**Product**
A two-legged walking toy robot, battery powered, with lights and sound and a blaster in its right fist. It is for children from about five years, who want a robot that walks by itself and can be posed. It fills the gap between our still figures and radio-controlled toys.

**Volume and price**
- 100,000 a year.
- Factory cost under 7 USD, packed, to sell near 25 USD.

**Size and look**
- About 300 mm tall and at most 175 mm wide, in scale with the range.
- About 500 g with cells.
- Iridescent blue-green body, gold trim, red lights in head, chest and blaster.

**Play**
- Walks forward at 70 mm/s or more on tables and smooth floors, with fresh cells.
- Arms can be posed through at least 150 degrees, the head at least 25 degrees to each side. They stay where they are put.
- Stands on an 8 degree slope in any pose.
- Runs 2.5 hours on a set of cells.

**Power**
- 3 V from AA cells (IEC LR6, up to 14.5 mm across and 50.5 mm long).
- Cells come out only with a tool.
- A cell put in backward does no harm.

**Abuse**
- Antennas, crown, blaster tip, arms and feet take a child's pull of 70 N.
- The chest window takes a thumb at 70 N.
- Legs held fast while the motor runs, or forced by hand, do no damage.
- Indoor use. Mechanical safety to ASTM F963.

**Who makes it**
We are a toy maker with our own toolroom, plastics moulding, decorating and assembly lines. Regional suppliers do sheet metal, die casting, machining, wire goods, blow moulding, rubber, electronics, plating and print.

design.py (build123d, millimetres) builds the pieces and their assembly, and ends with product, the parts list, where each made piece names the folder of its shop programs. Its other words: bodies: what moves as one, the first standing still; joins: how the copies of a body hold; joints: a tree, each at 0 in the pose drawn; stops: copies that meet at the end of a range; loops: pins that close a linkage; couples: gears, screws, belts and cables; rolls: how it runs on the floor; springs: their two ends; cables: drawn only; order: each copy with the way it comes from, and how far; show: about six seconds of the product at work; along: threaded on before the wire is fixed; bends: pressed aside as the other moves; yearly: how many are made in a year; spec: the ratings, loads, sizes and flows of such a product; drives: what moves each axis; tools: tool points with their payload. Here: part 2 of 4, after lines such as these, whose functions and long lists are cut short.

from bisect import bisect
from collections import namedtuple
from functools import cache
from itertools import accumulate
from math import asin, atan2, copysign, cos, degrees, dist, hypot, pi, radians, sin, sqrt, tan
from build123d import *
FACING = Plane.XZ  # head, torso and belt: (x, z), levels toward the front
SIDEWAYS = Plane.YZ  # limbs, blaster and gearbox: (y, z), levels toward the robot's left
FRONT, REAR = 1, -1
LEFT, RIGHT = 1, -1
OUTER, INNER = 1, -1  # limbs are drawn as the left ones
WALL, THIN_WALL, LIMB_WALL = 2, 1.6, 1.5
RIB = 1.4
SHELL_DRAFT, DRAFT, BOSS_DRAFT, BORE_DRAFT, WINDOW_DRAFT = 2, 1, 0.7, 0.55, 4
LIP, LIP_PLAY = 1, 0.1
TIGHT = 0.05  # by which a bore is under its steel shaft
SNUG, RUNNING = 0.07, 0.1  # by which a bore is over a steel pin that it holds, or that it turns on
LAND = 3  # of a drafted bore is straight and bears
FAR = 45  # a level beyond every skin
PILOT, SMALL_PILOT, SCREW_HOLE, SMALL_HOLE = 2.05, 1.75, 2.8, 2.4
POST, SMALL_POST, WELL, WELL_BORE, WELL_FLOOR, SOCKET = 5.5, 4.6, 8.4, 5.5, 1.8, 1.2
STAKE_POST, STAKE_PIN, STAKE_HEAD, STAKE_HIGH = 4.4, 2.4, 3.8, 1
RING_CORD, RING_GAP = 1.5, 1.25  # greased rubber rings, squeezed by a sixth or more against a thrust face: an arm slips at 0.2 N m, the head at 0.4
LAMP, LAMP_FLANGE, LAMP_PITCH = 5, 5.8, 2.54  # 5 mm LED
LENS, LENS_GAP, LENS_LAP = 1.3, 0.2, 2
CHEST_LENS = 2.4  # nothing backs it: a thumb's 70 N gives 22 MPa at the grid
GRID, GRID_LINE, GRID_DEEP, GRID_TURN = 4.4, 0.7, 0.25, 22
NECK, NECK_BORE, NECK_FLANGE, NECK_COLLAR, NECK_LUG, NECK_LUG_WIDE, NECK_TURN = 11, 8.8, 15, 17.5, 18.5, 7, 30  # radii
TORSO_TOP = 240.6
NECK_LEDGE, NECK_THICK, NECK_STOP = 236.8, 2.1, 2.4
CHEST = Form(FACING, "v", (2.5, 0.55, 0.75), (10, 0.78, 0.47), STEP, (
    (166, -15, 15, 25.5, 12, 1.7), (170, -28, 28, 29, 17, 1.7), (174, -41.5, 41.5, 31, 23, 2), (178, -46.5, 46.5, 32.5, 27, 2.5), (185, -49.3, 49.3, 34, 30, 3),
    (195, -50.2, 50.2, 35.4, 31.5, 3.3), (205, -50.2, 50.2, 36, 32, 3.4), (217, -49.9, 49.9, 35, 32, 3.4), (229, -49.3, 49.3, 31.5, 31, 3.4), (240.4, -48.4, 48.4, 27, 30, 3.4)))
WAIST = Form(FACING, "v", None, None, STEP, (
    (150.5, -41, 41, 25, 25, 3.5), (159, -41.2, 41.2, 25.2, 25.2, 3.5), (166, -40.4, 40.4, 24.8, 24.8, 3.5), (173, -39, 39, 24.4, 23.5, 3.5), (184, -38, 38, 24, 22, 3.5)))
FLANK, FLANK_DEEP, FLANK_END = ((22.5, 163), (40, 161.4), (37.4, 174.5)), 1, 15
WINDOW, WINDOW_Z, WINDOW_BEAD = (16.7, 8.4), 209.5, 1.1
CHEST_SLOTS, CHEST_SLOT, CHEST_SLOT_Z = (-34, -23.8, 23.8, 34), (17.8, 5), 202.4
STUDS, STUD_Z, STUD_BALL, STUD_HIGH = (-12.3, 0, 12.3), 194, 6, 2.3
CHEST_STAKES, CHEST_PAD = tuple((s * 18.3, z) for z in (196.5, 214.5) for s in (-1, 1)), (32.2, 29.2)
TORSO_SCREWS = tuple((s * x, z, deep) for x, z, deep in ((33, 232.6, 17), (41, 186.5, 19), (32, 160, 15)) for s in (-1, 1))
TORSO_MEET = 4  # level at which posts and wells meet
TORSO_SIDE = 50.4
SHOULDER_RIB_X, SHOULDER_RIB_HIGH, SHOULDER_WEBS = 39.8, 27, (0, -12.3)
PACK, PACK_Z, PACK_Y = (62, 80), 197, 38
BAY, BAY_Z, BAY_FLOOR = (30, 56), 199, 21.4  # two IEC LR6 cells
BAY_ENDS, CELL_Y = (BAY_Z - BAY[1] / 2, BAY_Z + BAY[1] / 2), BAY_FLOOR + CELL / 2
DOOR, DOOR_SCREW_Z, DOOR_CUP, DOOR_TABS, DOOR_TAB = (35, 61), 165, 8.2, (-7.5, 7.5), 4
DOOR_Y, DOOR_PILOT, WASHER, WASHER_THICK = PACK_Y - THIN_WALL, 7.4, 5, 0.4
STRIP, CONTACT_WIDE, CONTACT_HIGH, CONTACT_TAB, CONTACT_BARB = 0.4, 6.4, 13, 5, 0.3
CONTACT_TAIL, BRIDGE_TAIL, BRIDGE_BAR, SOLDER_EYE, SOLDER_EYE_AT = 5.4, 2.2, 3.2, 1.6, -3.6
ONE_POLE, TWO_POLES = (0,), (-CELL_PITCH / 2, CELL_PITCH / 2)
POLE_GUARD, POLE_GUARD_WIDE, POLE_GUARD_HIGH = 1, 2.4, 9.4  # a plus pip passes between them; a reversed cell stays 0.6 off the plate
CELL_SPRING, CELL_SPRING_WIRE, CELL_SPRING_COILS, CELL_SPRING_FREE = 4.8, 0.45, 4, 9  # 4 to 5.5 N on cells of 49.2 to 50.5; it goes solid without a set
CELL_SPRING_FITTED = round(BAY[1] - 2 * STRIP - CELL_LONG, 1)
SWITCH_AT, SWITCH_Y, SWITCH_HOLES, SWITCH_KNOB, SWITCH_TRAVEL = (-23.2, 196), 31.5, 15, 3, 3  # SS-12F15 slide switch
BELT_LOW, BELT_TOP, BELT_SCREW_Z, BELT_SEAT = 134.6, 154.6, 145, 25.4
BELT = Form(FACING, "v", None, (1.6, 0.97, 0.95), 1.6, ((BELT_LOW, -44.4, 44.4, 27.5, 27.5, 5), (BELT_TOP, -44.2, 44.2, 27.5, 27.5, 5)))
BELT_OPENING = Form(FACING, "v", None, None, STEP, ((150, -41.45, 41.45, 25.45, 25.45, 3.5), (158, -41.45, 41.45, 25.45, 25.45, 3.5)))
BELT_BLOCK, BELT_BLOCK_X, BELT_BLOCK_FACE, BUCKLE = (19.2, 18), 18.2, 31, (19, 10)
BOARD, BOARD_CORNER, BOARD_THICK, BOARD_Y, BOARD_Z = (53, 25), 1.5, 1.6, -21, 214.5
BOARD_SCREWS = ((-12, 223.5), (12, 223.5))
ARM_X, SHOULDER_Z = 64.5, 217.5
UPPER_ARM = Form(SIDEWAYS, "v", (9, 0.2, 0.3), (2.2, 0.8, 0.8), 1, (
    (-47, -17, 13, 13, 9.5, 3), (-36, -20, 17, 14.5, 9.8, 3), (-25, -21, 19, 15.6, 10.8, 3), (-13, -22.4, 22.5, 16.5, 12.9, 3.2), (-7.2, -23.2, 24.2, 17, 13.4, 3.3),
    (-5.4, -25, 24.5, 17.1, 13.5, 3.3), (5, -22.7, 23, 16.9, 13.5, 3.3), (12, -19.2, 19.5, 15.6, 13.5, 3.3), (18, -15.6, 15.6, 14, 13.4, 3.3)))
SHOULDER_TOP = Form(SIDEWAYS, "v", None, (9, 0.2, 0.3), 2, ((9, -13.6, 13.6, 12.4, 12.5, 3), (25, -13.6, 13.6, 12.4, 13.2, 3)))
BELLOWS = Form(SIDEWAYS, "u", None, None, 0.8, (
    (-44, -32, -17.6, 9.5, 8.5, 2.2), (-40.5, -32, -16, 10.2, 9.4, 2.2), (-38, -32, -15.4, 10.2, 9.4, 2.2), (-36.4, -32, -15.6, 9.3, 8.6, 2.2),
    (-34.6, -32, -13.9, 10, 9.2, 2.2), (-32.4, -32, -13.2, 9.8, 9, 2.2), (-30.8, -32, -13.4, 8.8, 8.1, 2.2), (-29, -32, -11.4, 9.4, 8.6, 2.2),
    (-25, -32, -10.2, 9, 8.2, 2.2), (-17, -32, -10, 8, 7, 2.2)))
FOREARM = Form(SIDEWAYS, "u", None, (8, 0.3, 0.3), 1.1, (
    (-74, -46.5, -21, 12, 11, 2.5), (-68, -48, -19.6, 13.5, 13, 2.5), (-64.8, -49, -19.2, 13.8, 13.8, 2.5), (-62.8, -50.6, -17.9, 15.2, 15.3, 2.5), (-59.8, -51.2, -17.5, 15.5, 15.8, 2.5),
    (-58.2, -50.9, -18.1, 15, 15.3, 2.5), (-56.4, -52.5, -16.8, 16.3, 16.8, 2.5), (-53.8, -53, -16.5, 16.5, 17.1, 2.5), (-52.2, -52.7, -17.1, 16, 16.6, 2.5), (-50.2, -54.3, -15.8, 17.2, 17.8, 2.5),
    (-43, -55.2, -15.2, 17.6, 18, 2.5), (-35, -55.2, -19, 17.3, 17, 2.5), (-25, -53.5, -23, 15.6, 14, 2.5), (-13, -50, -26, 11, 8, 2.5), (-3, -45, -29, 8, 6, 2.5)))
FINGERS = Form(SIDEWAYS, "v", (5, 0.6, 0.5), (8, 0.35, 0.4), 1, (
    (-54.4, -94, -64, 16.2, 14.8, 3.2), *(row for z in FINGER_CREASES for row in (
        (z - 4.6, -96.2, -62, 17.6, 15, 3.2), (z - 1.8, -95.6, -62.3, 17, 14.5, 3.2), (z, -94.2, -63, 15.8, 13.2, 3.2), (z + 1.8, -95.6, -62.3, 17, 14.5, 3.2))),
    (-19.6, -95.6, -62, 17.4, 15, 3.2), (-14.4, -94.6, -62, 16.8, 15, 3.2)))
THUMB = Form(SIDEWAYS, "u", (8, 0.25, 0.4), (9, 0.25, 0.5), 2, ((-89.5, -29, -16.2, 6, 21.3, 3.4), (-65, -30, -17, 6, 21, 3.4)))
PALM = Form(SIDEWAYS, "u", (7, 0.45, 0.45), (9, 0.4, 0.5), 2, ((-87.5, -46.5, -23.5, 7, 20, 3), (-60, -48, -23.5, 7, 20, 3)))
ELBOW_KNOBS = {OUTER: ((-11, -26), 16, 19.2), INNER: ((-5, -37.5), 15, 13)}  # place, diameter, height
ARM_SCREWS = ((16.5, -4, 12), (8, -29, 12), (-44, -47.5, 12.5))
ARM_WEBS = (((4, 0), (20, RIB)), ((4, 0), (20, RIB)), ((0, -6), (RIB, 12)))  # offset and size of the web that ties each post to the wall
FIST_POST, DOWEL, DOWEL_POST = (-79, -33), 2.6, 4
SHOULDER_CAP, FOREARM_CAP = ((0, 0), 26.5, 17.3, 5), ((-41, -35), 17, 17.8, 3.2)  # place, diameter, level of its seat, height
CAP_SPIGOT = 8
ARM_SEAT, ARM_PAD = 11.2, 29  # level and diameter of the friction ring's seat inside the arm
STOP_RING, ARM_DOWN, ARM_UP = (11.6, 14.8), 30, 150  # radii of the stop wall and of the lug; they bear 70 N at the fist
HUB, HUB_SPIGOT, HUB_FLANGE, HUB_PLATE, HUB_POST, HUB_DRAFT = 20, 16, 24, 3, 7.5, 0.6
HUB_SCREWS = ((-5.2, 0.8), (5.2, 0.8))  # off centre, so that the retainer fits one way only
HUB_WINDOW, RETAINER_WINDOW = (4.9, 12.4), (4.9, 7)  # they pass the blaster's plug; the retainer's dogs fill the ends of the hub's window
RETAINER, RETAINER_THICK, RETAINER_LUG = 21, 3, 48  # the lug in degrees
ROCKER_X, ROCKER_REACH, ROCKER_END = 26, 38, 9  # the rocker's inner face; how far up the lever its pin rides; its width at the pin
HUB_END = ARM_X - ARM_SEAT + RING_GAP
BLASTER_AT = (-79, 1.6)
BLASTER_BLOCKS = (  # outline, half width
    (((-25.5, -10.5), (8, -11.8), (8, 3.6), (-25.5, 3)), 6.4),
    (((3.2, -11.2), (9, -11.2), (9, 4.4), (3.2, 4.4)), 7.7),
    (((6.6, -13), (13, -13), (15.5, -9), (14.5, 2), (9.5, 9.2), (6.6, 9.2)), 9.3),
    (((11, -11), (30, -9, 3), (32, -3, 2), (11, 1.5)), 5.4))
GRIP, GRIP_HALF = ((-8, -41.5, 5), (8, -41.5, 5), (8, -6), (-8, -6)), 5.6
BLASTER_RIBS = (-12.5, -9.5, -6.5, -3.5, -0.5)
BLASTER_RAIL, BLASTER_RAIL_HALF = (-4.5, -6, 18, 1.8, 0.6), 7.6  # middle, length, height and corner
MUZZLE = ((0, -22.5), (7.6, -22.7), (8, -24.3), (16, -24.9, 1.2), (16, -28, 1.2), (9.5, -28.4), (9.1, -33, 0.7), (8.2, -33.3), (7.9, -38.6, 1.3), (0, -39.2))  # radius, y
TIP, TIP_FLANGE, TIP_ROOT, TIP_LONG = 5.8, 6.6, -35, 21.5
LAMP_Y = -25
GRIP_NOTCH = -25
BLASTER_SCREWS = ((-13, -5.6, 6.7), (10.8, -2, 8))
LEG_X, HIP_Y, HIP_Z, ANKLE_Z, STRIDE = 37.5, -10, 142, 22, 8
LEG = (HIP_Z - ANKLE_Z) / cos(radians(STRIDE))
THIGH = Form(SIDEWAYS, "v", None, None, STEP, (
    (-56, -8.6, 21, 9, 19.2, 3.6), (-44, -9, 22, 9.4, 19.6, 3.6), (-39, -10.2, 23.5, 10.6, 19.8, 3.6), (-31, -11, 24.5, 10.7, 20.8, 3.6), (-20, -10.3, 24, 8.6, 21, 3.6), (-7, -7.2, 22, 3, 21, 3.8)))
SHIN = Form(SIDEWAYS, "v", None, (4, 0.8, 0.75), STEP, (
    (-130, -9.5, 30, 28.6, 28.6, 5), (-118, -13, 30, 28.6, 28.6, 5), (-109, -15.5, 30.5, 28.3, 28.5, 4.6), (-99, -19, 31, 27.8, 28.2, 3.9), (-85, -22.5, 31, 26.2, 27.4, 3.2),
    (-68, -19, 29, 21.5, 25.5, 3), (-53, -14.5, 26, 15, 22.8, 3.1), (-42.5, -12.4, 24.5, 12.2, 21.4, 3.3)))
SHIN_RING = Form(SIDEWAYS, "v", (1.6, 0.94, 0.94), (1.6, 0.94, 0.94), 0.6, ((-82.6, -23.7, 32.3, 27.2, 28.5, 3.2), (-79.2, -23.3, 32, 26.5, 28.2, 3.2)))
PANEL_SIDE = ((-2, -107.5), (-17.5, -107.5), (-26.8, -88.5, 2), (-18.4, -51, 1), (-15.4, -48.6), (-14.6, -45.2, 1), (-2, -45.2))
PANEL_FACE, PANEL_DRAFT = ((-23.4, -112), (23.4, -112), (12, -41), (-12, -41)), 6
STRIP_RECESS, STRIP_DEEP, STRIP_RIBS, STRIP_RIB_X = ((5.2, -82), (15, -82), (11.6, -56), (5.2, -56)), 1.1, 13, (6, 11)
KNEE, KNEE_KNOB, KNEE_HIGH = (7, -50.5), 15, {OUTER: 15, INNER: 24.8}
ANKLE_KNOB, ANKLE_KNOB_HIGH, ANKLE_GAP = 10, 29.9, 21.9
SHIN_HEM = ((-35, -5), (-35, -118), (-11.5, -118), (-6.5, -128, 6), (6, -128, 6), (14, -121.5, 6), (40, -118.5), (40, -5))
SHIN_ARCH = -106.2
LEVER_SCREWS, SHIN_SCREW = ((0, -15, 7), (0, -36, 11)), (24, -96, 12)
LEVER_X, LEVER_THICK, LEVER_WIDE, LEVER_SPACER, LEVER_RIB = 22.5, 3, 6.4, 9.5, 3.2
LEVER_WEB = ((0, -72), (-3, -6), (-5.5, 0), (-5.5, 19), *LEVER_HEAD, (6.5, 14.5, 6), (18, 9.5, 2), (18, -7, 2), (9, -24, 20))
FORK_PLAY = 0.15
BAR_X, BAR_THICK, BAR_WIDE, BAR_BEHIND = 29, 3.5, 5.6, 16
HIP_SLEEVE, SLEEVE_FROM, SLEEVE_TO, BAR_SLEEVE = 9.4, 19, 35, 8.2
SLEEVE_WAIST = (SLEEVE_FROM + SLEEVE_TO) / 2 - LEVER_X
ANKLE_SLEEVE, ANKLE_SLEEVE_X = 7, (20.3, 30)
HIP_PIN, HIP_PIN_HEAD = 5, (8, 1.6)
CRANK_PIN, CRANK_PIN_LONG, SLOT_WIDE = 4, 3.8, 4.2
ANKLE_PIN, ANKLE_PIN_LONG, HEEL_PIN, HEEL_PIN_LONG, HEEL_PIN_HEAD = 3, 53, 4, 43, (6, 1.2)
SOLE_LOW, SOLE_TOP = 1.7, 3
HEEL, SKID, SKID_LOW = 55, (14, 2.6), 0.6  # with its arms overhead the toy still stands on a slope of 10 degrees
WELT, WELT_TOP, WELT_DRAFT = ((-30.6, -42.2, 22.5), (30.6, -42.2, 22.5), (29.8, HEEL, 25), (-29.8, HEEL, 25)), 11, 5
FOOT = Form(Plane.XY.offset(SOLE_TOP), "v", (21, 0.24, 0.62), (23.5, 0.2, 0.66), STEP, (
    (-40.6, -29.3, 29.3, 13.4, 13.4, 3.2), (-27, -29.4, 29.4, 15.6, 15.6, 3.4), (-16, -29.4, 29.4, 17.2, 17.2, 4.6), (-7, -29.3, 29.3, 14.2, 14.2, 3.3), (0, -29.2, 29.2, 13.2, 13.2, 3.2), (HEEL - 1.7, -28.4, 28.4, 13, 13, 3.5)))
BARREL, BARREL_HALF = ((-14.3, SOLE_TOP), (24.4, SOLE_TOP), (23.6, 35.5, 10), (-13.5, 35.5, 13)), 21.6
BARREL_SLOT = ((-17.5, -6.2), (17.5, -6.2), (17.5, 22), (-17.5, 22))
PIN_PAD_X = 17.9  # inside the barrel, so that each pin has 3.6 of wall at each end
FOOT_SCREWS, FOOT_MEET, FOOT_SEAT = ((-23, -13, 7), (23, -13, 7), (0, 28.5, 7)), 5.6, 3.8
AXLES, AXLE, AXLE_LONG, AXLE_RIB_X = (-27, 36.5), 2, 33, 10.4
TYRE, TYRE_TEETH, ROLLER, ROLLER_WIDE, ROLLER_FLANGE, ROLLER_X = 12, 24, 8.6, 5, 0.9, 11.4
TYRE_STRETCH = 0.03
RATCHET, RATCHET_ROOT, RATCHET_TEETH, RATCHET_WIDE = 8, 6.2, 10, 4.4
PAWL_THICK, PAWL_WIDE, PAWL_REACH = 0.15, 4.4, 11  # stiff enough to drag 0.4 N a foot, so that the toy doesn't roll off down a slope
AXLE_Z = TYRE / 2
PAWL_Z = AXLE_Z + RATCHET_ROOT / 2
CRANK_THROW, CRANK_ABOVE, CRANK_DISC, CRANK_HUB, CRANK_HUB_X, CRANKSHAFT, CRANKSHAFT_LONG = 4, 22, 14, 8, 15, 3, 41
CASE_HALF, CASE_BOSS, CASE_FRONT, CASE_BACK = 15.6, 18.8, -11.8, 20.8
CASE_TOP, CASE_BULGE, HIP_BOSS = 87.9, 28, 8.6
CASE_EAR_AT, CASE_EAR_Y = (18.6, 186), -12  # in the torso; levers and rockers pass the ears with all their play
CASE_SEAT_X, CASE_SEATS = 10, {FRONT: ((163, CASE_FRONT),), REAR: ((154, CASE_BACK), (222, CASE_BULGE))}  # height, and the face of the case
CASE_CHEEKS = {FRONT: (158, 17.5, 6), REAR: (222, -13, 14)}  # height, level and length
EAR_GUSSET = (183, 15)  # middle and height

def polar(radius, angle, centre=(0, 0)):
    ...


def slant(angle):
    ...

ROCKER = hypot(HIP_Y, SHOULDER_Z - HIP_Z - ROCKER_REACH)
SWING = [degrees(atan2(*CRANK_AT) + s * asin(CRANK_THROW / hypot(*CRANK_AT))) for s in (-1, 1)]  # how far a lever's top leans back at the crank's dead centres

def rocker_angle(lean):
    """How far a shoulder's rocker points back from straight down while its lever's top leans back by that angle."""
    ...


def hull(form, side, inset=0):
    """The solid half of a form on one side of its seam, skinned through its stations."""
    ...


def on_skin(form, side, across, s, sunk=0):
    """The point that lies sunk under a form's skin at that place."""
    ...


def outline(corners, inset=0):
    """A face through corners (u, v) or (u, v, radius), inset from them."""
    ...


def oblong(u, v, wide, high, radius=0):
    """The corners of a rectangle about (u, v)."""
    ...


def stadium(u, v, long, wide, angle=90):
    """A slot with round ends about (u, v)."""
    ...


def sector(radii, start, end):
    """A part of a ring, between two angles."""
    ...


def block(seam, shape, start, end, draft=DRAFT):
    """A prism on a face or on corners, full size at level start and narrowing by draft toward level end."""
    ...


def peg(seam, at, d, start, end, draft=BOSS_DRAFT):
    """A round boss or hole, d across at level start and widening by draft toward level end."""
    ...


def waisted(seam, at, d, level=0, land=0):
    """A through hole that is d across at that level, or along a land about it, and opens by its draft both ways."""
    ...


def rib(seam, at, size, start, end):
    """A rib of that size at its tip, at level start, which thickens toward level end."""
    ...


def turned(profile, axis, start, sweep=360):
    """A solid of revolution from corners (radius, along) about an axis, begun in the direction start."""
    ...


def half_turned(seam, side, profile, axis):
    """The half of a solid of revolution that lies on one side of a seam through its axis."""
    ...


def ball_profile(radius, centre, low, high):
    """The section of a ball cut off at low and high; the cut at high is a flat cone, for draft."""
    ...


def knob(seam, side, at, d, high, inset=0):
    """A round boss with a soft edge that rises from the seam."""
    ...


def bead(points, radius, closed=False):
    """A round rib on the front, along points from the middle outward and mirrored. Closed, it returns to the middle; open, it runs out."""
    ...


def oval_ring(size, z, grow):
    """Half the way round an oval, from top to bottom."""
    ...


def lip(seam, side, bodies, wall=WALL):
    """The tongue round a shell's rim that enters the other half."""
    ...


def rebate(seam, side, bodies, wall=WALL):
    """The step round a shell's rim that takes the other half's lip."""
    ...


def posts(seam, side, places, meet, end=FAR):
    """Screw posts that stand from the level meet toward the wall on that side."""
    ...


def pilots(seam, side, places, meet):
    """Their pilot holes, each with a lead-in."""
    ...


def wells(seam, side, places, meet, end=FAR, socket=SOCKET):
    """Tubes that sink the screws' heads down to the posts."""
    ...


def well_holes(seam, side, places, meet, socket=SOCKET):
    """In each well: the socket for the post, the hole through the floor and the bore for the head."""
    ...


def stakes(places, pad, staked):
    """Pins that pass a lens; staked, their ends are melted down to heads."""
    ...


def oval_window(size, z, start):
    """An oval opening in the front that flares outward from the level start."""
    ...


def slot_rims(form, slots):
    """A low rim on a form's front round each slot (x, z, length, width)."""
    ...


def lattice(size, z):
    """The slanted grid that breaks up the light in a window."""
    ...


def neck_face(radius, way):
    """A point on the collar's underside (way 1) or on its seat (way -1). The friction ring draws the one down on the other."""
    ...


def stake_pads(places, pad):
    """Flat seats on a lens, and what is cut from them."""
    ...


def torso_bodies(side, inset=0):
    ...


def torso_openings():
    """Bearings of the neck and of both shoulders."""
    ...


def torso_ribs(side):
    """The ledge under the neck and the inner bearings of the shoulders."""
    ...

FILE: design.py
def thrust_ribs():
    """Each hub's flange bears on a rib, which two webs tie to the bearing rib and the side wall: a pull on the arm shears them. The front leaves room to hook the rocker in."""
    face = ROCKER_X + LEVER_THICK + 0.3
    return [r for s in (-1, 1) for r in (rib(FACING, (s * (face + RIB / 2), SHOULDER_Z), (RIB, SHOULDER_RIB_HIGH), 0, -FAR),
                                         *(rib(FACING, (s * (face + RIB + TORSO_SIDE) / 2, SHOULDER_Z + z), (TORSO_SIDE - face, RIB), -1.5, -FAR) for z in SHOULDER_WEBS))]


def case_seats(side):
    """Ribs that bear on the gearbox's face, sides and top, so that no force on legs or head hangs on its ears. Those on top stand under the neck; at the back they are its stops too."""
    z, level, long = CASE_CHEEKS[side]
    x, top = neck_stop_x() + 0.07 + NECK_STOP / 2, HIP_Z + CASE_TOP
    ribs = []
    for s in (-1, 1):
        ribs += [rib(FACING, (s * CASE_SEAT_X, high), (RIB, 5), -HIP_Y - face, side * FAR) for high, face in CASE_SEATS[side]]
        ribs += [rib(FACING, (s * (CASE_HALF + 0.15 + long / 2), z), (long, RIB), level, side * FAR),
                 rib(FACING, (s * x, (top + NECK_LEDGE + 1) / 2), (NECK_STOP, NECK_LEDGE + 1 - top), 9.5 if side == FRONT else -12, side * FAR)]
        if side == REAR:
            ribs += [rib(FACING, (s * x, top - 1), (NECK_STOP - 0.4, 3), THIN_WALL - BAY_FLOOR - 0.2, -FAR)]  # joins it to the bay
    return ribs


def neck_seat(side):
    return half_turned(FACING, side, ((0, TORSO_TOP - 4), (NECK_COLLAR + 1, TORSO_TOP - 4), neck_face(NECK_COLLAR + 0.6, -1), neck_face(0, -1)), Axis.Z)


def belt_tongue(side):
    """Hangs inside the belt and takes its screw."""
    face = BELT_SEAT - THIN_WALL
    return [block(FACING, ((-5, BELT_SCREW_Z - 4, 3), (5, BELT_SCREW_Z - 4, 3), (7, 153.5), (-7, 153.5)), side * face, side * (face - WALL), 0),
            peg(FACING, (0, BELT_SCREW_Z), POST, side * (face - 7), side * (face - 1))]


def belt_pilot(side):
    return peg(FACING, (0, BELT_SCREW_Z), PILOT, side * 10, side * 24, 0)


def chest_windows():
    return [oval_window(WINDOW, WINDOW_Z, 28), *(block(FACING, stadium(x, CHEST_SLOT_Z, *(s + 1.2 for s in CHEST_SLOT)), 38, 27, 2 * WINDOW_DRAFT) for x in CHEST_SLOTS)]


def flanks():
    """The two sunk triangles beside the belly. Each ends at the side in a blunt step that faces forward."""
    return [block(FACING, [(s * x, z) for x, z in FLANK], 30, FLANK_END, DRAFT) - hull(WAIST, FRONT, FLANK_DEEP) for s in (-1, 1)]


def stud(x, inset=0):
    """One of the three balls that stand out of the chest."""
    centre = on_skin(CHEST, FRONT, x, STUD_Z) + Vector(0, STUD_BALL - STUD_HIGH, 0)
    return turned(ball_profile(STUD_BALL - inset, 0, 0.5, STUD_BALL - inset - 0.02), Axis(centre, (0, -1, 0)), (0, 0, 1))


@cache
def make_torso_front(staked=True):
    ears = [(s * CASE_EAR_AT[0], CASE_EAR_AT[1], 19) for s in (-1, 1)]
    board = [(*at, 8) for at in BOARD_SCREWS]
    with BuildPart() as room:
        add(torso_bodies(FRONT, WALL))
        add([stud(x, WALL) for x in STUDS])
        add(torso_ribs(FRONT) + case_seats(FRONT), mode=Mode.SUBTRACT)
        add(posts(FACING, FRONT, TORSO_SCREWS, TORSO_MEET) + posts(FACING, FRONT, ears, -CASE_EAR_Y) + posts(FACING, FRONT, board, -BOARD_Y), mode=Mode.SUBTRACT)
        add([peg(FACING, at, STAKE_POST, CHEST_PAD[0], FAR) for at in CHEST_STAKES], mode=Mode.SUBTRACT)
        # Webs from the top posts over the shoulder bearings, and gussets on the posts of the gearbox
        add([rib(FACING, (x + copysign(9, x), z - 1.2), (18, RIB), TORSO_MEET + SOCKET + 0.3, FAR) for x, z, _ in TORSO_SCREWS[:2]], mode=Mode.SUBTRACT)
        add([rib(FACING, (x, EAR_GUSSET[0]), (RIB, EAR_GUSSET[1]), 1 - CASE_EAR_Y, FAR) for x, *_ in ears], mode=Mode.SUBTRACT)
    with BuildPart() as part:
        add(torso_bodies(FRONT))
        add(neck_seat(FRONT))
        add([stud(x) for x in STUDS])
        add(bead([on_skin(CHEST, FRONT, x, z, 0.4) for x, z in oval_ring(WINDOW, WINDOW_Z, 0.5)], WINDOW_BEAD, closed=True))
        add(slot_rims(CHEST, [(x, CHEST_SLOT_Z, *CHEST_SLOT) for x in CHEST_SLOTS]))
        add(flanks(), mode=Mode.SUBTRACT)
        add(room, mode=Mode.SUBTRACT)
        add(lip(FACING, FRONT, torso_bodies))
        add(belt_tongue(FRONT))
        add(stakes(CHEST_STAKES, CHEST_PAD, staked))
        add(chest_windows(), mode=Mode.SUBTRACT)
        add(torso_openings(), mode=Mode.SUBTRACT)
        add(pilots(FACING, FRONT, TORSO_SCREWS, TORSO_MEET) + pilots(FACING, FRONT, ears, -CASE_EAR_Y) + pilots(FACING, FRONT, board, -BOARD_Y) + [belt_pilot(FRONT)], mode=Mode.SUBTRACT)
    return part.part


def bay(grow=0):
    """The room of two AA cells, or with grow the tub round it."""
    reach = PACK_Y + 2 - BAY_FLOOR + grow
    return block(FACING, outline(oblong(0, BAY_Z, *BAY), -grow - reach * slant(BOSS_DRAFT)), -PACK_Y - 2, grow - BAY_FLOOR, BOSS_DRAFT)


def door_outline(grow=0):
    with BuildSketch() as door:
        with Locations((0, BAY_Z)):
            RectangleRounded(DOOR[0] + 2 * grow, DOOR[1] + 2 * grow, 2 + grow)
        with Locations((0, DOOR_SCREW_Z + 2)):
            SlotCenterToCenter(4, DOOR_CUP + 2 * grow, rotation=90)
    return door.face()


def contact_slots():
    """Through the bay's floor, against its end walls."""
    return [block(FACING, oblong(x, BAY_Z + s * (BAY[1] - STRIP) / 2, CONTACT_TAB - 0.08, STRIP), -BAY_FLOOR - 0.5, THIN_WALL + 1 - BAY_FLOOR, 0)
            for s in (-1, 1) for x in TWO_POLES]


def pole_guards():
    """Shoulders on both sides of each plus plate."""
    aside = (CONTACT_WIDE + POLE_GUARD_WIDE) / 2 + 0.25
    return [rib(FACING, (x + s * aside, end), (POLE_GUARD_WIDE, 2 * POLE_GUARD), -BAY_FLOOR - POLE_GUARD_HIGH, 0.5 - BAY_FLOOR) for x, end in zip(TWO_POLES, BAY_ENDS) for s in (-1, 1)]


def door_slots():
    top = BAY_Z + DOOR[1] / 2
    return [block(FACING, oblong(x, top + 0.3, DOOR_TAB + 0.6, 7), WALL - PACK_Y, 4.6 - PACK_Y, 0) for x in DOOR_TABS] + [
        block(FACING, oblong(x, top - 1.5, DOOR_TAB + 0.6, 3.4), -PACK_Y, 4.6 - PACK_Y, 0) for x in DOOR_TABS]


def switch_slot():
    return block(FACING, oblong(*SWITCH_AT, SWITCH_KNOB + 0.8, SWITCH_KNOB + SWITCH_TRAVEL + 1), -PACK_Y - 1, -SWITCH_Y, 0)


def neck_stop_x():
    return NECK_LUG * sin(radians(NECK_TURN)) + NECK_LUG_WIDE / 2 * cos(radians(NECK_TURN))


@cache
def make_torso_rear():
    switch = [(SWITCH_AT[0], SWITCH_AT[1] + s * SWITCH_HOLES / 2) for s in (-1, 1)]
    cup = DOOR_Y - WALL
    with BuildPart() as room:
        add(torso_bodies(REAR, THIN_WALL))
        add(torso_ribs(REAR) + case_seats(REAR), mode=Mode.SUBTRACT)
        add(rebate(FACING, REAR, torso_bodies))
        add(wells(FACING, REAR, TORSO_SCREWS, TORSO_MEET), mode=Mode.SUBTRACT)
        add(thrust_ribs(), mode=Mode.SUBTRACT)
        # Tub of the bay, ledge of the door, and the posts of door and switch
        add(bay(THIN_WALL), mode=Mode.SUBTRACT)
        add(block(FACING, oblong(0, BAY_Z, DOOR[0] + 3, DOOR[1] + 3, 3), -PACK_Y, THIN_WALL - DOOR_Y), mode=Mode.SUBTRACT)
        add(peg(FACING, (0, DOOR_SCREW_Z), DOOR_CUP + 3.4, THIN_WALL - cup, -FAR), mode=Mode.SUBTRACT)
        add([peg(FACING, (0, DOOR_SCREW_Z), POST, DOOR_PILOT + 1.1 - cup, -FAR), *(peg(FACING, at, SMALL_POST, -SWITCH_Y, -FAR) for at in switch)], mode=Mode.SUBTRACT)
    with BuildPart() as part:
        add(torso_bodies(REAR))
        add(neck_seat(REAR))
        add(room, mode=Mode.SUBTRACT)
        add([peg(FACING, at, WELL - 0.3, TORSO_MEET + SOCKET, 0) for at in TORSO_SCREWS])  # the wells' noses
        add(belt_tongue(REAR))
        add(bay(), mode=Mode.SUBTRACT)
        add(block(FACING, oblong(0, BAY_Z, 2.4, 36), 0.5 - BAY_FLOOR, -BAY_FLOOR - 2.4, 12))  # ridge between the cells
        add(pole_guards())
        add(block(FACING, door_outline(0.2), -DOOR_Y, -PACK_Y - 1, 0), mode=Mode.SUBTRACT)
        add([peg(FACING, (0, DOOR_SCREW_Z), DOOR_CUP + 0.2, -cup, -DOOR_Y), peg(FACING, (0, DOOR_SCREW_Z), WASHER + 0.3, WASHER_THICK + 0.1 - cup, -cup)], mode=Mode.SUBTRACT)
        add(door_slots() + contact_slots() + [switch_slot()], mode=Mode.SUBTRACT)
        add(torso_openings(), mode=Mode.SUBTRACT)
        add(well_holes(FACING, REAR, TORSO_SCREWS, TORSO_MEET), mode=Mode.SUBTRACT)
        add([belt_pilot(REAR), peg(FACING, (0, DOOR_SCREW_Z), PILOT, -cup, DOOR_PILOT - cup, -BORE_DRAFT), *(peg(FACING, at, SMALL_PILOT, -SWITCH_Y, -SWITCH_Y - 5.2, 0) for at in switch)], mode=Mode.SUBTRACT)
    return part.part


@cache
def make_chest_lens():
    """Follows the inside of the chest behind the window and the four slots."""
    pads, holes = stake_pads(CHEST_STAKES, CHEST_PAD)
    with BuildPart() as part:
        with BuildSketch(FACING.offset(20)):
            with Locations((0, WINDOW_Z)):
                Ellipse(WINDOW[0] + LENS_LAP, WINDOW[1] + LENS_LAP)
            with Locations((0, CHEST_SLOT_Z)):
                RectangleRounded(2 * CHEST_SLOTS[-1] + CHEST_SLOT[1] + 3, CHEST_SLOT[0] + 3, 3)
            with Locations((0, CHEST_STAKES[-1][1] - 2)):
                RectangleRounded(2 * CHEST_STAKES[-1][0] + 8, 12, 3)
        extrude(amount=20)
        add(hull(CHEST, FRONT, WALL + LENS_GAP), mode=Mode.INTERSECT)
        add(hull(CHEST, FRONT, WALL + LENS_GAP + CHEST_LENS), mode=Mode.SUBTRACT)
        add(lattice(WINDOW, WINDOW_Z) - hull(CHEST, FRONT, WALL + LENS_GAP + GRID_DEEP), mode=Mode.SUBTRACT)
        add(pads)
        add(holes, mode=Mode.SUBTRACT)
    return part.part


def belt_blocks(inset=0):
    middle = (BELT_LOW + BELT_TOP) / 2
    return [block(FACING, outline(oblong(s * BELT_BLOCK_X, middle, *BELT_BLOCK), inset * 1.12), 24.6, BELT_BLOCK_FACE - inset, 27) for s in (-1, 1)]


def belt_half(side):
    with BuildPart() as room:
        add(hull(BELT, side, THIN_WALL))
        if side == FRONT:
            add(belt_blocks(THIN_WALL))
        # Floor between the legs, and the screw's seat
        add(block(FACING, oblong(0, BELT_LOW - 1, 27, 6), side * 28, 0, BOSS_DRAFT), mode=Mode.SUBTRACT)
        add(peg(FACING, (0, BELT_SCREW_Z), WELL, side * (BELT_SEAT - THIN_WALL), side * FAR), mode=Mode.SUBTRACT)
    with BuildPart() as part:
        add(hull(BELT, side))
        if side == FRONT:
            add(belt_blocks())
            add(block(FACING, oblong(0, BELT_SCREW_Z, *BUCKLE), 26.5, 28.2, 15))
        add(room, mode=Mode.SUBTRACT)
        add(hull(BELT_OPENING, side), mode=Mode.SUBTRACT)
        add([peg(FACING, (0, BELT_SCREW_Z), WELL_BORE + 0.3, side * BELT_SEAT, side * FAR), peg(FACING, (0, BELT_SCREW_Z), SCREW_HOLE, side * 20, side * FAR, 0)], mode=Mode.SUBTRACT)
    return part.part


@cache
def make_belt_front():
    return belt_half(FRONT)


@cache
def make_belt_rear():
    return belt_half(REAR)


@cache
def make_battery_door():
    """Hooks in at the top and is screwed at the bottom.."""
    top, under = BAY_Z + DOOR[1] / 2, PACK_Y - WALL - 0.15
    with BuildPart() as part:
        add(block(FACING, door_outline(), -DOOR_Y, -PACK_Y, 0))
        add(peg(FACING, (0, DOOR_SCREW_Z), DOOR_CUP - 0.2, WALL - DOOR_Y, -DOOR_Y))
        for x in DOOR_TABS:
            with BuildSketch(SIDEWAYS.offset(x)):
                Polygon((DOOR_Y, top - 2.2), (under - 1.3, top - 2), (under - 1.3, top + 2), (under - 0.5, top + 2), (under, top + 1.4), (under, top), (DOOR_Y, top), align=None)
            extrude(amount=DOOR_TAB / 2, both=True)
        add([peg(FACING, (0, DOOR_SCREW_Z), WELL_BORE, WALL - PACK_Y, -FAR), peg(FACING, (0, DOOR_SCREW_Z), SCREW_HOLE, -30, -FAR, 0)], mode=Mode.SUBTRACT)
    return part.part


def contact_outline(poles):
    """A plate for each pole, on a barbed tab through the bay's floor. Two plates are joined by a bar that passes over the guard between them."""
    half, tab, tail = CONTACT_WIDE / 2, CONTACT_TAB / 2, CONTACT_TAIL if len(poles) == 1 else BRIDGE_TAIL
    edge = ((half, 0, 0.4), (tab - CONTACT_BARB, 0), (tab - CONTACT_BARB, -0.5), (tab, -0.5), (tab, -1.3), (tab - CONTACT_BARB, -2), *([(tab - CONTACT_BARB, -tail, 0.6)] if tail > 3 else []))
    corners = []
    for x in poles:
        under = [(half, CONTACT_HIGH - BRIDGE_BAR, 0.4)]
        ends = [[(half, CONTACT_HIGH, 0.6)] if x == last else under for last in (poles[0], poles[-1])]
        corners += [(x - u, *rest) for u, *rest in (*ends[0], *edge)] + [(x + u, *rest) for u, *rest in (*edge[::-1], *ends[1])]
    return corners


@cache
def make_cell_contact():
    """A rigid plate with a solder eye. y runs up from the bay's floor, z toward the cell.."""
    with BuildPart() as part:
        with BuildSketch():
            add(outline(contact_outline(ONE_POLE)))
            with Locations((0, SOLDER_EYE_AT)):
                Circle(SOLDER_EYE / 2, mode=Mode.SUBTRACT)
        extrude(amount=STRIP)
    return part.part


@cache
def make_bridge_contact():
    """Puts the cells in series."""
    with BuildPart() as part:
        with BuildSketch():
            add(outline(contact_outline(TWO_POLES)))
        extrude(amount=STRIP)
    return part.part


def coil(outer, wire, fitted):
    with BuildPart() as part:
        with BuildSketch():
            Circle(outer / 2)
            Circle(outer / 2 - wire, mode=Mode.SUBTRACT)
        extrude(amount=fitted)
    return part.part


@cache
def make_cell_spring():
    """Soldered on a minus plate, it presses the cell against the plus plate.."""
    return coil(CELL_SPRING, CELL_SPRING_WIRE, CELL_SPRING_FITTED)


# ---------------------------------------------------------------- Arms and blaster

@cache
def arm_bodies(side, inset=0):
    forms = (UPPER_ARM, SHOULDER_TOP, BELLOWS, FOREARM, FINGERS) + ((THUMB, PALM) if side == INNER else ())
    return [hull(form, side, inset) for form in forms] + [knob(SIDEWAYS, side, *ELBOW_KNOBS[side], inset)]


def stop_angles():
    """Where the retainer's lug ends its way in the arm, measured forward from straight up."""
    return rocker_angle(0) - ARM_DOWN, rocker_angle(0) + ARM_UP


def cap_holes():
    return [peg(SIDEWAYS, at, CAP_SPIGOT + 0.1, 10, FAR, 0) for at, *_ in (SHOULDER_CAP, FOREARM_CAP)]


def fist_web(side):
    """Braces the fist's post as far as the blaster's grip."""
    return rib(SIDEWAYS, FIST_POST, (14, RIB), side * (GRIP_HALF + 0.3), side * 22)


@cache
def make_left_arm_outer():
    with BuildPart() as room:
        for body in arm_bodies(OUTER, LIMB_WALL):
            add(body)
        add(posts(SIDEWAYS, OUTER, ARM_SCREWS, 0) + [peg(SIDEWAYS, FIST_POST, DOWEL_POST, 0, FAR), fist_web(OUTER)], mode=Mode.SUBTRACT)
        add([rib(SIDEWAYS, (y + u, z + v), size, 0.1, 20) for (y, z, _), ((u, v), size) in zip(ARM_SCREWS, ARM_WEBS)], mode=Mode.SUBTRACT)
    with BuildPart() as part:
        for body in arm_bodies(OUTER):
            add(body)
        add([peg(SIDEWAYS, at, d - 0.6, seat, 12, 12) for at, d, seat, _ in (SHOULDER_CAP, FOREARM_CAP)])  # seats of the caps
        add(room, mode=Mode.SUBTRACT)
        add(lip(SIDEWAYS, OUTER, arm_bodies, LIMB_WALL))
        add(posts(SIDEWAYS, OUTER, ARM_SCREWS, -SOCKET, end=0) + [peg(SIDEWAYS, FIST_POST, DOWEL - 0.15, -5, 0)])
        add(cap_holes() + pilots(SIDEWAYS, OUTER, ARM_SCREWS, -SOCKET), mode=Mode.SUBTRACT)
    return part.part

@cache
def make_left_arm_inner():
    low, high = stop_angles()
    stop = sector(STOP_RING, 90 + high + RETAINER_LUG / 2, 450 + low - RETAINER_LUG / 2)  # fills what the lug doesn't sweep
    with BuildPart() as room:
        for body in arm_bodies(INNER, LIMB_WALL):
            add(body)
        add(rebate(SIDEWAYS, INNER, arm_bodies, LIMB_WALL))
        add(wells(SIDEWAYS, INNER, ARM_SCREWS, -SOCKET) + posts(SIDEWAYS, INNER, [FIST_POST], 0) + [fist_web(INNER)], mode=Mode.SUBTRACT)
        add([peg(SIDEWAYS, (0, 0), ARM_PAD, -ARM_SEAT, -FAR), block(SIDEWAYS, stop, -ARM_SEAT - 2, RING_GAP + RETAINER_THICK - ARM_SEAT, BORE_DRAFT)], mode=Mode.SUBTRACT)
    with BuildPart() as part:
        for body in arm_bodies(INNER):
            add(body)
        add(peg(SIDEWAYS, (0, 0), HUB + 2, TORSO_SIDE - ARM_X, -10, 12))  # bears on the hub's shoulder
        add(room, mode=Mode.SUBTRACT)
        add(well_holes(SIDEWAYS, INNER, ARM_SCREWS, -SOCKET) + [peg(SIDEWAYS, (0, 0), HUB_SPIGOT + 0.25, -9, -FAR, 0), peg(SIDEWAYS, FIST_POST, DOWEL + 0.2, 0, -17, -BORE_DRAFT)], mode=Mode.SUBTRACT)
    return part.part


def grip_notch(side, grow=0):
    """Where the blaster's grip enters the top of the right fist."""
    return block(SIDEWAYS, oblong(BLASTER_AT[0], -17.5, GRIP[1][0] - GRIP[0][0] + 0.3 + 2 * grow, 12), -side * 2, side * (GRIP_HALF + 0.15 + grow), 0)


def right_arm(left, side):
    with BuildPart() as part:
        add(left)
        add(grip_notch(side), mode=Mode.SUBTRACT)
        mirror(about=Plane.YZ, mode=Mode.REPLACE)
    return part.part


@cache
def make_right_arm_outer():
    return right_arm(make_left_arm_outer(), OUTER)


@cache
def make_right_arm_inner():
    return right_arm(make_left_arm_inner(), INNER)


def cap_section(r, high, edge=0):
    """Half the section of a dome that stands on an edge of that height."""
    rim = [(r, edge), (r, 0)] if edge else [(r, 0)]
    return Face(Wire([Edge.make_tangent_arc((0, high), (1, 0), rim[0]), *Wire.make_polygon([*rim, (0, 0), (0, high)], close=False).edges()]))


def cap(d, high):
    """A gold dome on a rim, with a spigot that is glued into the arm."""
    pin = CAP_SPIGOT / 2
    with BuildPart() as part:
        with BuildSketch(Plane.XZ):
            add(cap_section(d / 2, high, 0.7))
            add(cap_section(d / 2 - 3.2, high - THIN_WALL), mode=Mode.SUBTRACT)
        revolve(axis=Axis.Z)
        add(turned(((pin - 1.1, -2.6), (pin - 0.3, -2.6), (pin, -2.2), (pin + 0.02, high - THIN_WALL), (pin - 1.2, high - THIN_WALL + 0.3)), Axis.Z, (0, 1, 0)))
    return part.part


@cache
def make_shoulder_cap():
    return cap(*SHOULDER_CAP[1::2])


@cache
def make_forearm_cap():
    return cap(*FOREARM_CAP[1::2])


@cache
def make_shoulder_hub():
    """A hollow journal with a rocker whose pin rides in the leg lever. z runs outward from the rocker's inner face, y up.."""
    step, end = TORSO_SIDE - ROCKER_X, HUB_END - ROCKER_X
    pin, taper = (0, -ROCKER), degrees(asin((HUB_FLANGE - ROCKER_END) / 2 / ROCKER))
    with BuildPart() as room:
        with BuildSketch(Plane.XZ):
            Polygon((0, 0), (HUB / 2 - THIN_WALL, 0), (HUB / 2 - THIN_WALL - 0.3, step - WALL), (HUB_SPIGOT / 2 - THIN_WALL, step - WALL), (HUB_SPIGOT / 2 - THIN_WALL - 0.1, end - HUB_PLATE),
                    (0, end - HUB_PLATE), align=None)
        revolve(axis=Axis.Z)
        add([peg(Plane.XY, at, POST - 0.3, end - HUB_POST, end) for at in HUB_SCREWS], mode=Mode.SUBTRACT)
    with BuildPart() as part:
        with BuildSketch():
            Circle(HUB_FLANGE / 2)
            # The rocker holds an arm that is forced against its stop; its flanks run into the flange without a notch
            Polygon(polar(HUB_FLANGE / 2, 180 + taper), polar(ROCKER_END / 2, 180 + taper, pin), polar(ROCKER_END / 2, -taper, pin), polar(HUB_FLANGE / 2, -taper), align=None)
            with Locations(pin):
                Circle(ROCKER_END / 2)
        extrude(amount=LEVER_THICK)
        add([peg(Plane.XY, (0, 0), HUB - 0.5, step, LEVER_THICK, HUB_DRAFT), peg(Plane.XY, (0, 0), HUB_SPIGOT, step, end, 0), peg(Plane.XY, pin, CRANK_PIN, 0, -CRANK_PIN_LONG, 0)])
        chamfer([part.edges().sort_by(Axis.Z)[0], part.edges().sort_by(Axis.Z)[-1]], 0.4)
        add(room, mode=Mode.SUBTRACT)
        with BuildSketch(Plane.XY.offset(end)):
            RectangleRounded(*HUB_WINDOW, 0.5)
        extrude(amount=-HUB_PLATE, mode=Mode.SUBTRACT)
        add([peg(Plane.XY, at, PILOT, end, end - HUB_POST, 0) for at in HUB_SCREWS], mode=Mode.SUBTRACT)
    return part.part


@cache
def make_hub_retainer():
    """Squeezes the friction ring on the arm."""
    dog = (HUB_WINDOW[1] - RETAINER_WINDOW[1]) / 2 - 0.05
    with BuildPart() as part:
        with BuildSketch():
            Circle(RETAINER / 2)
            add(sector((HUB_SPIGOT / 2, STOP_RING[1]), 90 - RETAINER_LUG / 2, 90 + RETAINER_LUG / 2))
            Rectangle(*RETAINER_WINDOW, mode=Mode.SUBTRACT)
            with Locations(*HUB_SCREWS):
                Circle(SCREW_HOLE / 2, mode=Mode.SUBTRACT)
        extrude(amount=RETAINER_THICK)
        with BuildSketch():
            with GridLocations(0, RETAINER_WINDOW[1] + dog, 1, 2):
                RectangleRounded(HUB_WINDOW[0] - 0.1, dog, 0.5)
        extrude(amount=0.2 - HUB_PLATE)
        chamfer(part.edges().group_by(Axis.Z)[0], 0.3)
    return part.part


def blaster_bodies(side, inset=0):
    """Receiver, breech, tail and grip, and the muzzle."""
    blocks = [block(SIDEWAYS, outline(corners, inset), 0, side * (half - inset), SHELL_DRAFT) for corners, half in (*BLASTER_BLOCKS, (GRIP, GRIP_HALF))]
    return blocks + ([] if inset else [half_turned(SIDEWAYS, side, MUZZLE, Axis.Y)])


def blaster_bore():
    """Seats of the lamp and of the tip's flange."""
    lamp, flange, y = LAMP / 2 + 0.05, LAMP_FLANGE / 2 + 0.1, LAMP_Y
    return turned(((0, y + 3), (2, y + 3), (2, y + 0.12), (flange, y + 0.1), (flange, y - 1.1), (lamp, y - 1.12), (lamp, y - 2.2),
                   (TIP - 0.2, y - 2.5), (TIP - 0.2, TIP_ROOT + 0.13), (TIP_FLANGE + 0.1, TIP_ROOT + 0.1),
                   (TIP_FLANGE + 0.1, TIP_ROOT - 1.5), (TIP + 0.1, TIP_ROOT - 1.53), (TIP + 0.1, -45), (0, -45)), Axis.Y, (0, 0, 1))


def grip_holes(side):
    """The eye that sits on the fist's post, and the notch for the lamp's wires."""
    eye = [a - b for a, b in zip(FIST_POST, BLASTER_AT)]
    return [peg(SIDEWAYS, eye, (POST if side == LEFT else DOWEL_POST) + 0.2, 0, side * FAR), block(SIDEWAYS, oblong(GRIP[1][0], GRIP_NOTCH, 5, 4), -side, side * 1.6, 0)]


def blaster_half(side):
    """The screws enter from the robot's right."""
    with BuildPart() as room:
        for body in blaster_bodies(side, THIN_WALL):
            add(body)
        add(posts(SIDEWAYS, side, BLASTER_SCREWS, 0) if side == LEFT else wells(SIDEWAYS, side, BLASTER_SCREWS, -SOCKET), mode=Mode.SUBTRACT)
    with BuildPart() as part:
        for body in blaster_bodies(side):
            add(body)
        add([block(SIDEWAYS, oblong(y, 3.2, 1.8, 2.6, 0.6), 0, side * 5.8, SHELL_DRAFT) for y in BLASTER_RIBS])
        add(block(SIDEWAYS, oblong(*BLASTER_RAIL), side * (BLASTER_RAIL_HALF - 2), side * BLASTER_RAIL_HALF, SHELL_DRAFT))
        add(room, mode=Mode.SUBTRACT)
        add([blaster_bore(), *grip_holes(side)], mode=Mode.SUBTRACT)
        if side == LEFT:
            add(posts(SIDEWAYS, side, BLASTER_SCREWS, -SOCKET, end=0))
        add(pilots(SIDEWAYS, side, BLASTER_SCREWS, -SOCKET) if side == LEFT else well_holes(SIDEWAYS, side, BLASTER_SCREWS, -SOCKET), mode=Mode.SUBTRACT)
    return part.part


@cache
def make_blaster_left():
    return blaster_half(LEFT)


@cache
def make_blaster_right():
    return blaster_half(RIGHT)


@cache
def make_blaster_tip():
    with BuildPart() as part:
        with BuildSketch(Plane.XZ):
            add(outline(((TIP - 1.5, 0), (TIP_FLANGE, 0), (TIP_FLANGE, 1.4), (TIP, 1.4), (TIP - 1.2, TIP_LONG, 4), (0, TIP_LONG), (0, TIP_LONG - 1.5), (TIP - 2.65, TIP_LONG - 1.5, 2.5))))
        revolve(axis=Axis.Z)
    return part.part


# ---------------------------------------------------------------- Legs and feet

@cache
def leg_bodies(side, inset=0):
    """Thigh, shin, the raised panel on its front, and the knee's boss. The panel has the full wall, for its sunk strips."""
    panel = block(SIDEWAYS, outline(PANEL_SIDE, inset * WALL / LIMB_WALL), 0, side * 25, SHELL_DRAFT) & block(FACING, outline(PANEL_FACE, inset), 0, 30, PANEL_DRAFT)
    return [hull(THIGH, side, inset), hull(SHIN, side, inset), panel.solid(), knob(SIDEWAYS, side, KNEE, KNEE_KNOB, KNEE_HIGH[side], inset)]


def panel_y(z):
    (y0, z0, *_), (y1, z1, *_) = PANEL_SIDE[2:4]
    return y0 + (y1 - y0) * (z - z0) / (z1 - z0)


def strip_recess(side, deeper=0, start=FAR):
    """The sunk field of a ribbed strip."""
    floor = block(SIDEWAYS, [(panel_y(z) + off, z) for off, z in ((STRIP_DEEP + deeper, -95), (STRIP_DEEP + deeper, -45), (-start, -45), (-start, -95))], -25, 25, 0)
    return floor & block(FACING, outline([(side * x, z) for x, z in STRIP_RECESS], (22 - start) * slant(SHELL_DRAFT)), start, 14, SHELL_DRAFT)


def strip_ribs(side):
    low, high = STRIP_RECESS[0][1] + 1.7, STRIP_RECESS[2][1] - 1.5
    places = [low + (high - low) * k / (STRIP_RIBS - 1) for k in range(STRIP_RIBS)]
    a, b = STRIP_RIB_X
    return [turned(((0, a), (0.5, a + 0.2), (0.85, a + 1.2), (0.85, b - 1.2), (0.5, b - 0.2), (0, b)), Axis((0, panel_y(z) + STRIP_DEEP + 0.15, z), (side, 0, 0)), (0, 1, 0)) for z in places]


def shin_hem(side):
    return block(SIDEWAYS, SHIN_HEM, -side * 2, side * 32)


def shin_arch(side):
    """Room for the foot's barrel between the shin's cheeks."""
    return block(SIDEWAYS, ((-30, -135), (2, -135), (2, SHIN_ARCH - 0.3), (-30, SHIN_ARCH - 0.3)), -side * 2, side * ANKLE_GAP, DRAFT)


def leg_shell(side):
    """The outer shell has the posts and the lip; the lever is clamped between two of them and the inner shell's wells."""
    ankle, lever = (0, -LEG), LEVER_X - LEG_X
    spacer = lever + LEVER_THICK + LEVER_SPACER
    with BuildPart() as room:
        for body in leg_bodies(side, LIMB_WALL):
            add(body)
        if side == OUTER:
            add(posts(SIDEWAYS, side, (*LEVER_SCREWS, SHIN_SCREW), 0), mode=Mode.SUBTRACT)
        else:
            add(rebate(SIDEWAYS, side, leg_bodies, LIMB_WALL))
            add(wells(SIDEWAYS, side, LEVER_SCREWS, lever, socket=0) + wells(SIDEWAYS, side, [SHIN_SCREW], -SOCKET), mode=Mode.SUBTRACT)
        add(peg(SIDEWAYS, ankle, ANKLE_SLEEVE, side * ANKLE_GAP, side * FAR), mode=Mode.SUBTRACT)
    with BuildPart() as part:
        for body in leg_bodies(side):
            add(body)
        add([hull(SHIN_RING, side), knob(SIDEWAYS, side, ankle, ANKLE_KNOB, ANKLE_KNOB_HIGH)])
        add(room, mode=Mode.SUBTRACT)
        if side == OUTER:
            add(lip(SIDEWAYS, side, leg_bodies, LIMB_WALL))
        add(shin_hem(side), mode=Mode.INTERSECT)
        add(shin_arch(side), mode=Mode.SUBTRACT)
        add(strip_recess(side), mode=Mode.SUBTRACT)
        add(strip_ribs(side))
        add(peg(SIDEWAYS, ankle, ANKLE_PIN + SNUG, side * (ANKLE_PIN_LONG / 2 + 0.3), 0, 0), mode=Mode.SUBTRACT)
        if side == OUTER:
            add([peg(SIDEWAYS, at, POST, 0, spacer, -BOSS_DRAFT) for at in LEVER_SCREWS] + posts(SIDEWAYS, side, [SHIN_SCREW], -SOCKET, end=0))
            add(pilots(SIDEWAYS, side, LEVER_SCREWS, spacer) + pilots(SIDEWAYS, side, [SHIN_SCREW], -SOCKET), mode=Mode.SUBTRACT)
        else:
            add(well_holes(SIDEWAYS, side, LEVER_SCREWS, lever, socket=0) + well_holes(SIDEWAYS, side, [SHIN_SCREW], -SOCKET), mode=Mode.SUBTRACT)
    return part.part


@cache
def make_left_leg_outer():
    return leg_shell(OUTER)


@cache
def make_left_leg_inner():
    return leg_shell(INNER)


def right_leg(left):
    with BuildPart() as part:
        add(left)
        mirror(about=Plane.YZ, mode=Mode.REPLACE)
    return part.part


@cache
def make_right_leg_outer():
    return right_leg(make_left_leg_outer())


@cache
def make_right_leg_inner():
    return right_leg(make_left_leg_inner())


def sleeve(at, d, start, end, thick):
    """The long hub that steadies a lever or bar of that thickness on its pin."""
    return [peg(Plane.XY, at, d - 0.2, start, 0), peg(Plane.XY, at, d - 0.2, end, thick)]


def fork():
    """The gap that the bar's hip pin crosses in a stride."""
    r = HIP_PIN / 2 + FORK_PLAY
    jaws = [[(*polar(r, a + 90 * s, polar(reach, a)), corner) for reach, corner in ((BAR_BEHIND - r - 0.2, r - 0.2), (2 * BAR_BEHIND, 0))] for a, s in zip(SWING, (-1, 1))]
    return outline(jaws[0] + jaws[1][::-1])


@cache
def make_leg_lever():
    """The left one, about the hip."""
    low = LEVER_SCREWS[-1][1]
    with BuildPart() as part:
        with BuildSketch():
            with Locations((0, -LEG / 2)):
                SlotCenterToCenter(LEG, LEVER_WIDE, rotation=90)
            with Locations((0, -LEG)):
                Circle(ANKLE_SLEEVE / 2 + 0.1)
            add(outline(LEVER_WEB))
            add(fork(), mode=Mode.SUBTRACT)
            with Locations((0, CRANK_ABOVE)):
                SlotCenterToCenter(2 * CRANK_THROW + 1.8, SLOT_WIDE, rotation=90, mode=Mode.SUBTRACT)
            with Locations((0, ROCKER_REACH + 1.4)):
                SlotCenterToCenter(6, SLOT_WIDE, rotation=90, mode=Mode.SUBTRACT)
        extrude(amount=LEVER_THICK)
        add(sleeve((0, 0), HIP_SLEEVE, SLEEVE_FROM - LEVER_X, SLEEVE_TO - LEVER_X, LEVER_THICK))
        add(sleeve((0, -LEG), ANKLE_SLEEVE, *(x - LEVER_X for x in ANKLE_SLEEVE_X), LEVER_THICK))
        add([peg(Plane.XY, at, POST + 0.6, LEVER_THICK + LEVER_SPACER, LEVER_THICK) for at in LEVER_SCREWS])
        add(rib(Plane.XY, (0, low / 2), (LEVER_RIB, -low), LEVER_THICK + LEVER_SPACER - 0.2, LEVER_THICK))
        add([waisted(Plane.XY, (0, 0), HIP_PIN + RUNNING, SLEEVE_WAIST, 2 * LAND), peg(Plane.XY, (0, -LEG), ANKLE_PIN + RUNNING, -FAR, FAR, 0)], mode=Mode.SUBTRACT)
        add([waisted(Plane.XY, at, SCREW_HOLE) for at in LEVER_SCREWS], mode=Mode.SUBTRACT)
    return part.part


@cache
def make_right_leg_lever():
    return right_leg(make_leg_lever())


@cache
def make_levelling_bar():
    """As long as the lever, so that the foot stays level.."""
    with BuildPart() as part:
        with BuildSketch():
            with Locations((0, -LEG / 2)):
                Rectangle(BAR_WIDE, LEG)
            with Locations((0, 0), (0, -LEG)):
                Circle(BAR_SLEEVE / 2 + 0.1)
        extrude(amount=BAR_THICK)
        for y, d in ((0, HIP_PIN), (-LEG, HEEL_PIN)):
            add(sleeve((0, y), BAR_SLEEVE, LEVER_X + LEVER_THICK + 0.2 - BAR_X, SLEEVE_TO - BAR_X, BAR_THICK))
            add(peg(Plane.XY, (0, y), d + RUNNING, -FAR, FAR, 0), mode=Mode.SUBTRACT)
    return part.part


def foot_bodies(inset=0):
    """The shoe on its welt, and the barrel round the ankle."""
    side = outline([(y, z - (inset if z == SOLE_TOP else 0), *r) for y, z, *r in BARREL], inset)
    barrel = block(SIDEWAYS, side, -30, 30, 0) & block(Plane.XY, oblong(0, 0, 2 * (BARREL_HALF + 0.2 - inset), 60), SOLE_TOP, 40, DRAFT)
    return [block(Plane.XY, outline(WELT, inset), SOLE_TOP, WELT_TOP - inset, WELT_DRAFT), hull(FOOT, 1, inset), barrel.solid()]


def axle_ribs(start, end):
    return [rib(Plane.XY, (s * AXLE_RIB_X, y), (RIB, 6.4), start, end) for s in (-1, 1) for y in AXLES]


def axle_holes():
    return [peg(SIDEWAYS, (y, AXLE_Z), AXLE + 0.2, -ROLLER_X - 1, ROLLER_X + 1, 0) for y in AXLES]


def barrel_slot():
    """Lets the lever and the bar into the foot."""
    return block(Plane.XY, BARREL_SLOT, 40, ANKLE_Z + 2)


def foot_pin_holes(start, end):
    """The ankle pin turns in its holes; the heel pin is tight."""
    return [peg(SIDEWAYS, (y, ANKLE_Z), d, start, end, 0) for y, d in ((0, ANKLE_PIN + RUNNING), (BAR_BEHIND, HEEL_PIN - TIGHT))]


def pin_pads():
    """They hang from the barrel's roof round both pins."""
    return [rib(Plane.XY, (s * (PIN_PAD_X + 3), y), (6, wide), ANKLE_Z - 4, 40) for s in (-1, 1) for y, wide in ((0, 6.4), (BAR_BEHIND, 7.6))]


@cache
def make_foot_cover():
    with BuildPart() as room:
        add(foot_bodies(LIMB_WALL))
        add(pin_pads() + axle_ribs(AXLE_Z, 20) + posts(Plane.XY, 1, FOOT_SCREWS, FOOT_MEET, end=20), mode=Mode.SUBTRACT)
    with BuildPart() as part:
        add(foot_bodies())
        add(room, mode=Mode.SUBTRACT)
        add(barrel_slot(), mode=Mode.SUBTRACT)
        add(foot_pin_holes(-FAR, FAR), mode=Mode.SUBTRACT)
        add(axle_holes() + pilots(Plane.XY, 1, FOOT_SCREWS, FOOT_MEET), mode=Mode.SUBTRACT)
    return part.part


@cache
def make_sole():
    """Closes the foot and its axle bearings, and carries the pawls."""
    screws, pawls = [at[:2] for at in FOOT_SCREWS], [(0, y + PAWL_REACH) for y in AXLES]
    shoe = lambda inset: Pos(0, 0, SOLE_TOP) * outline(WELT, inset)
    with BuildPart() as part:
        extrude(shoe(0.3), SOLE_TOP - SOLE_LOW, dir=(0, 0, -1))
        extrude(shoe(LIMB_WALL + 0.2) - shoe(LIMB_WALL + 1.3), LIP, dir=(0, 0, 1))
        add(axle_ribs(AXLE_Z, SOLE_TOP))
        add([peg(Plane.XY, at, WELL - 0.6, FOOT_MEET, SOLE_TOP) for at in screws] + [peg(Plane.XY, at, SMALL_POST + 0.2, PAWL_Z, SOLE_TOP) for at in pawls])
        # Cheeks that keep each pawl straight, and the skid on which the heel lands if the toy rocks back
        add([rib(Plane.XY, at, (PAWL_WIDE + 2.4, 3), PAWL_Z + 0.8, SOLE_TOP) for at in pawls])
        add([block(Plane.XY, oblong(*at, PAWL_WIDE + 0.15, 6), PAWL_Z, FAR, 0) for at in pawls], mode=Mode.SUBTRACT)
        add(block(Plane.XY, stadium(0, HEEL - 2.2, *SKID, 0), SOLE_LOW, SKID_LOW, 30))
        with BuildSketch(Plane.XY.offset(SOLE_LOW)):
            with Locations(*((s * (ROLLER_X + ROLLER_WIDE / 2 + 0.1), y) for s in (-1, 1) for y in AXLES)):
                Rectangle(ROLLER_WIDE + 0.6, TYRE - 0.4)
            with Locations(*((0, y) for y in AXLES)):
                Rectangle(RATCHET_WIDE + 1, RATCHET - 1.6)
        extrude(amount=SOLE_TOP - SOLE_LOW + LIP, mode=Mode.SUBTRACT)
        add(axle_holes() + [peg(Plane.XY, at, SMALL_PILOT, PAWL_Z, SOLE_TOP, 0) for at in pawls], mode=Mode.SUBTRACT)
        with Locations(*(Plane((*at, SOLE_LOW), z_dir=(0, 0, -1)) for at in screws)):
            CounterBoreHole(SCREW_HOLE / 2, WELL_BORE / 2, FOOT_SEAT - SOLE_LOW)
    return part.part


@cache
def make_roller():
    """Its flange keeps the tyre off the bearing.."""
    bore = (AXLE - TIGHT) / 2
    with BuildPart() as part:
        with BuildSketch(Plane.XZ):
            Polygon((bore, 0.3), (bore + 0.25, 0), (ROLLER / 2 + 0.6, 0), (ROLLER / 2 + 0.6, ROLLER_FLANGE), (ROLLER / 2, ROLLER_FLANGE), (ROLLER / 2, ROLLER_WIDE - 0.4),
                    (ROLLER / 2 - 0.4, ROLLER_WIDE), (3.3, ROLLER_WIDE), (3.25, 2), (2.15, 2), (2.1, ROLLER_WIDE), (bore, ROLLER_WIDE), align=None)
        revolve(axis=Axis.Z)
    return part.part


@cache
def make_tyre():
    """Serrated rubber, stretched over the roller.."""
    with BuildPart() as part:
        with BuildSketch():
            Circle(TYRE / 2)
            with PolarLocations(TYRE / 2, TYRE_TEETH, 180 / TYRE_TEETH):
                Rectangle(0.5, 0.5, rotation=45, mode=Mode.SUBTRACT)
            Circle((1 - TYRE_STRETCH) * ROLLER / 2, mode=Mode.SUBTRACT)
        extrude(amount=ROLLER_WIDE - ROLLER_FLANGE)
    return part.part


@cache
def make_ratchet_wheel():
    with BuildPart() as part:
        with BuildSketch():
            Polygon(*(polar(d / 2, 90 + k * 360 / RATCHET_TEETH) for k in range(RATCHET_TEETH) for d in (RATCHET_ROOT, RATCHET)), align=None)
            Circle((AXLE - TIGHT) / 2, mode=Mode.SUBTRACT)
        extrude(amount=RATCHET_WIDE)
    return part.part
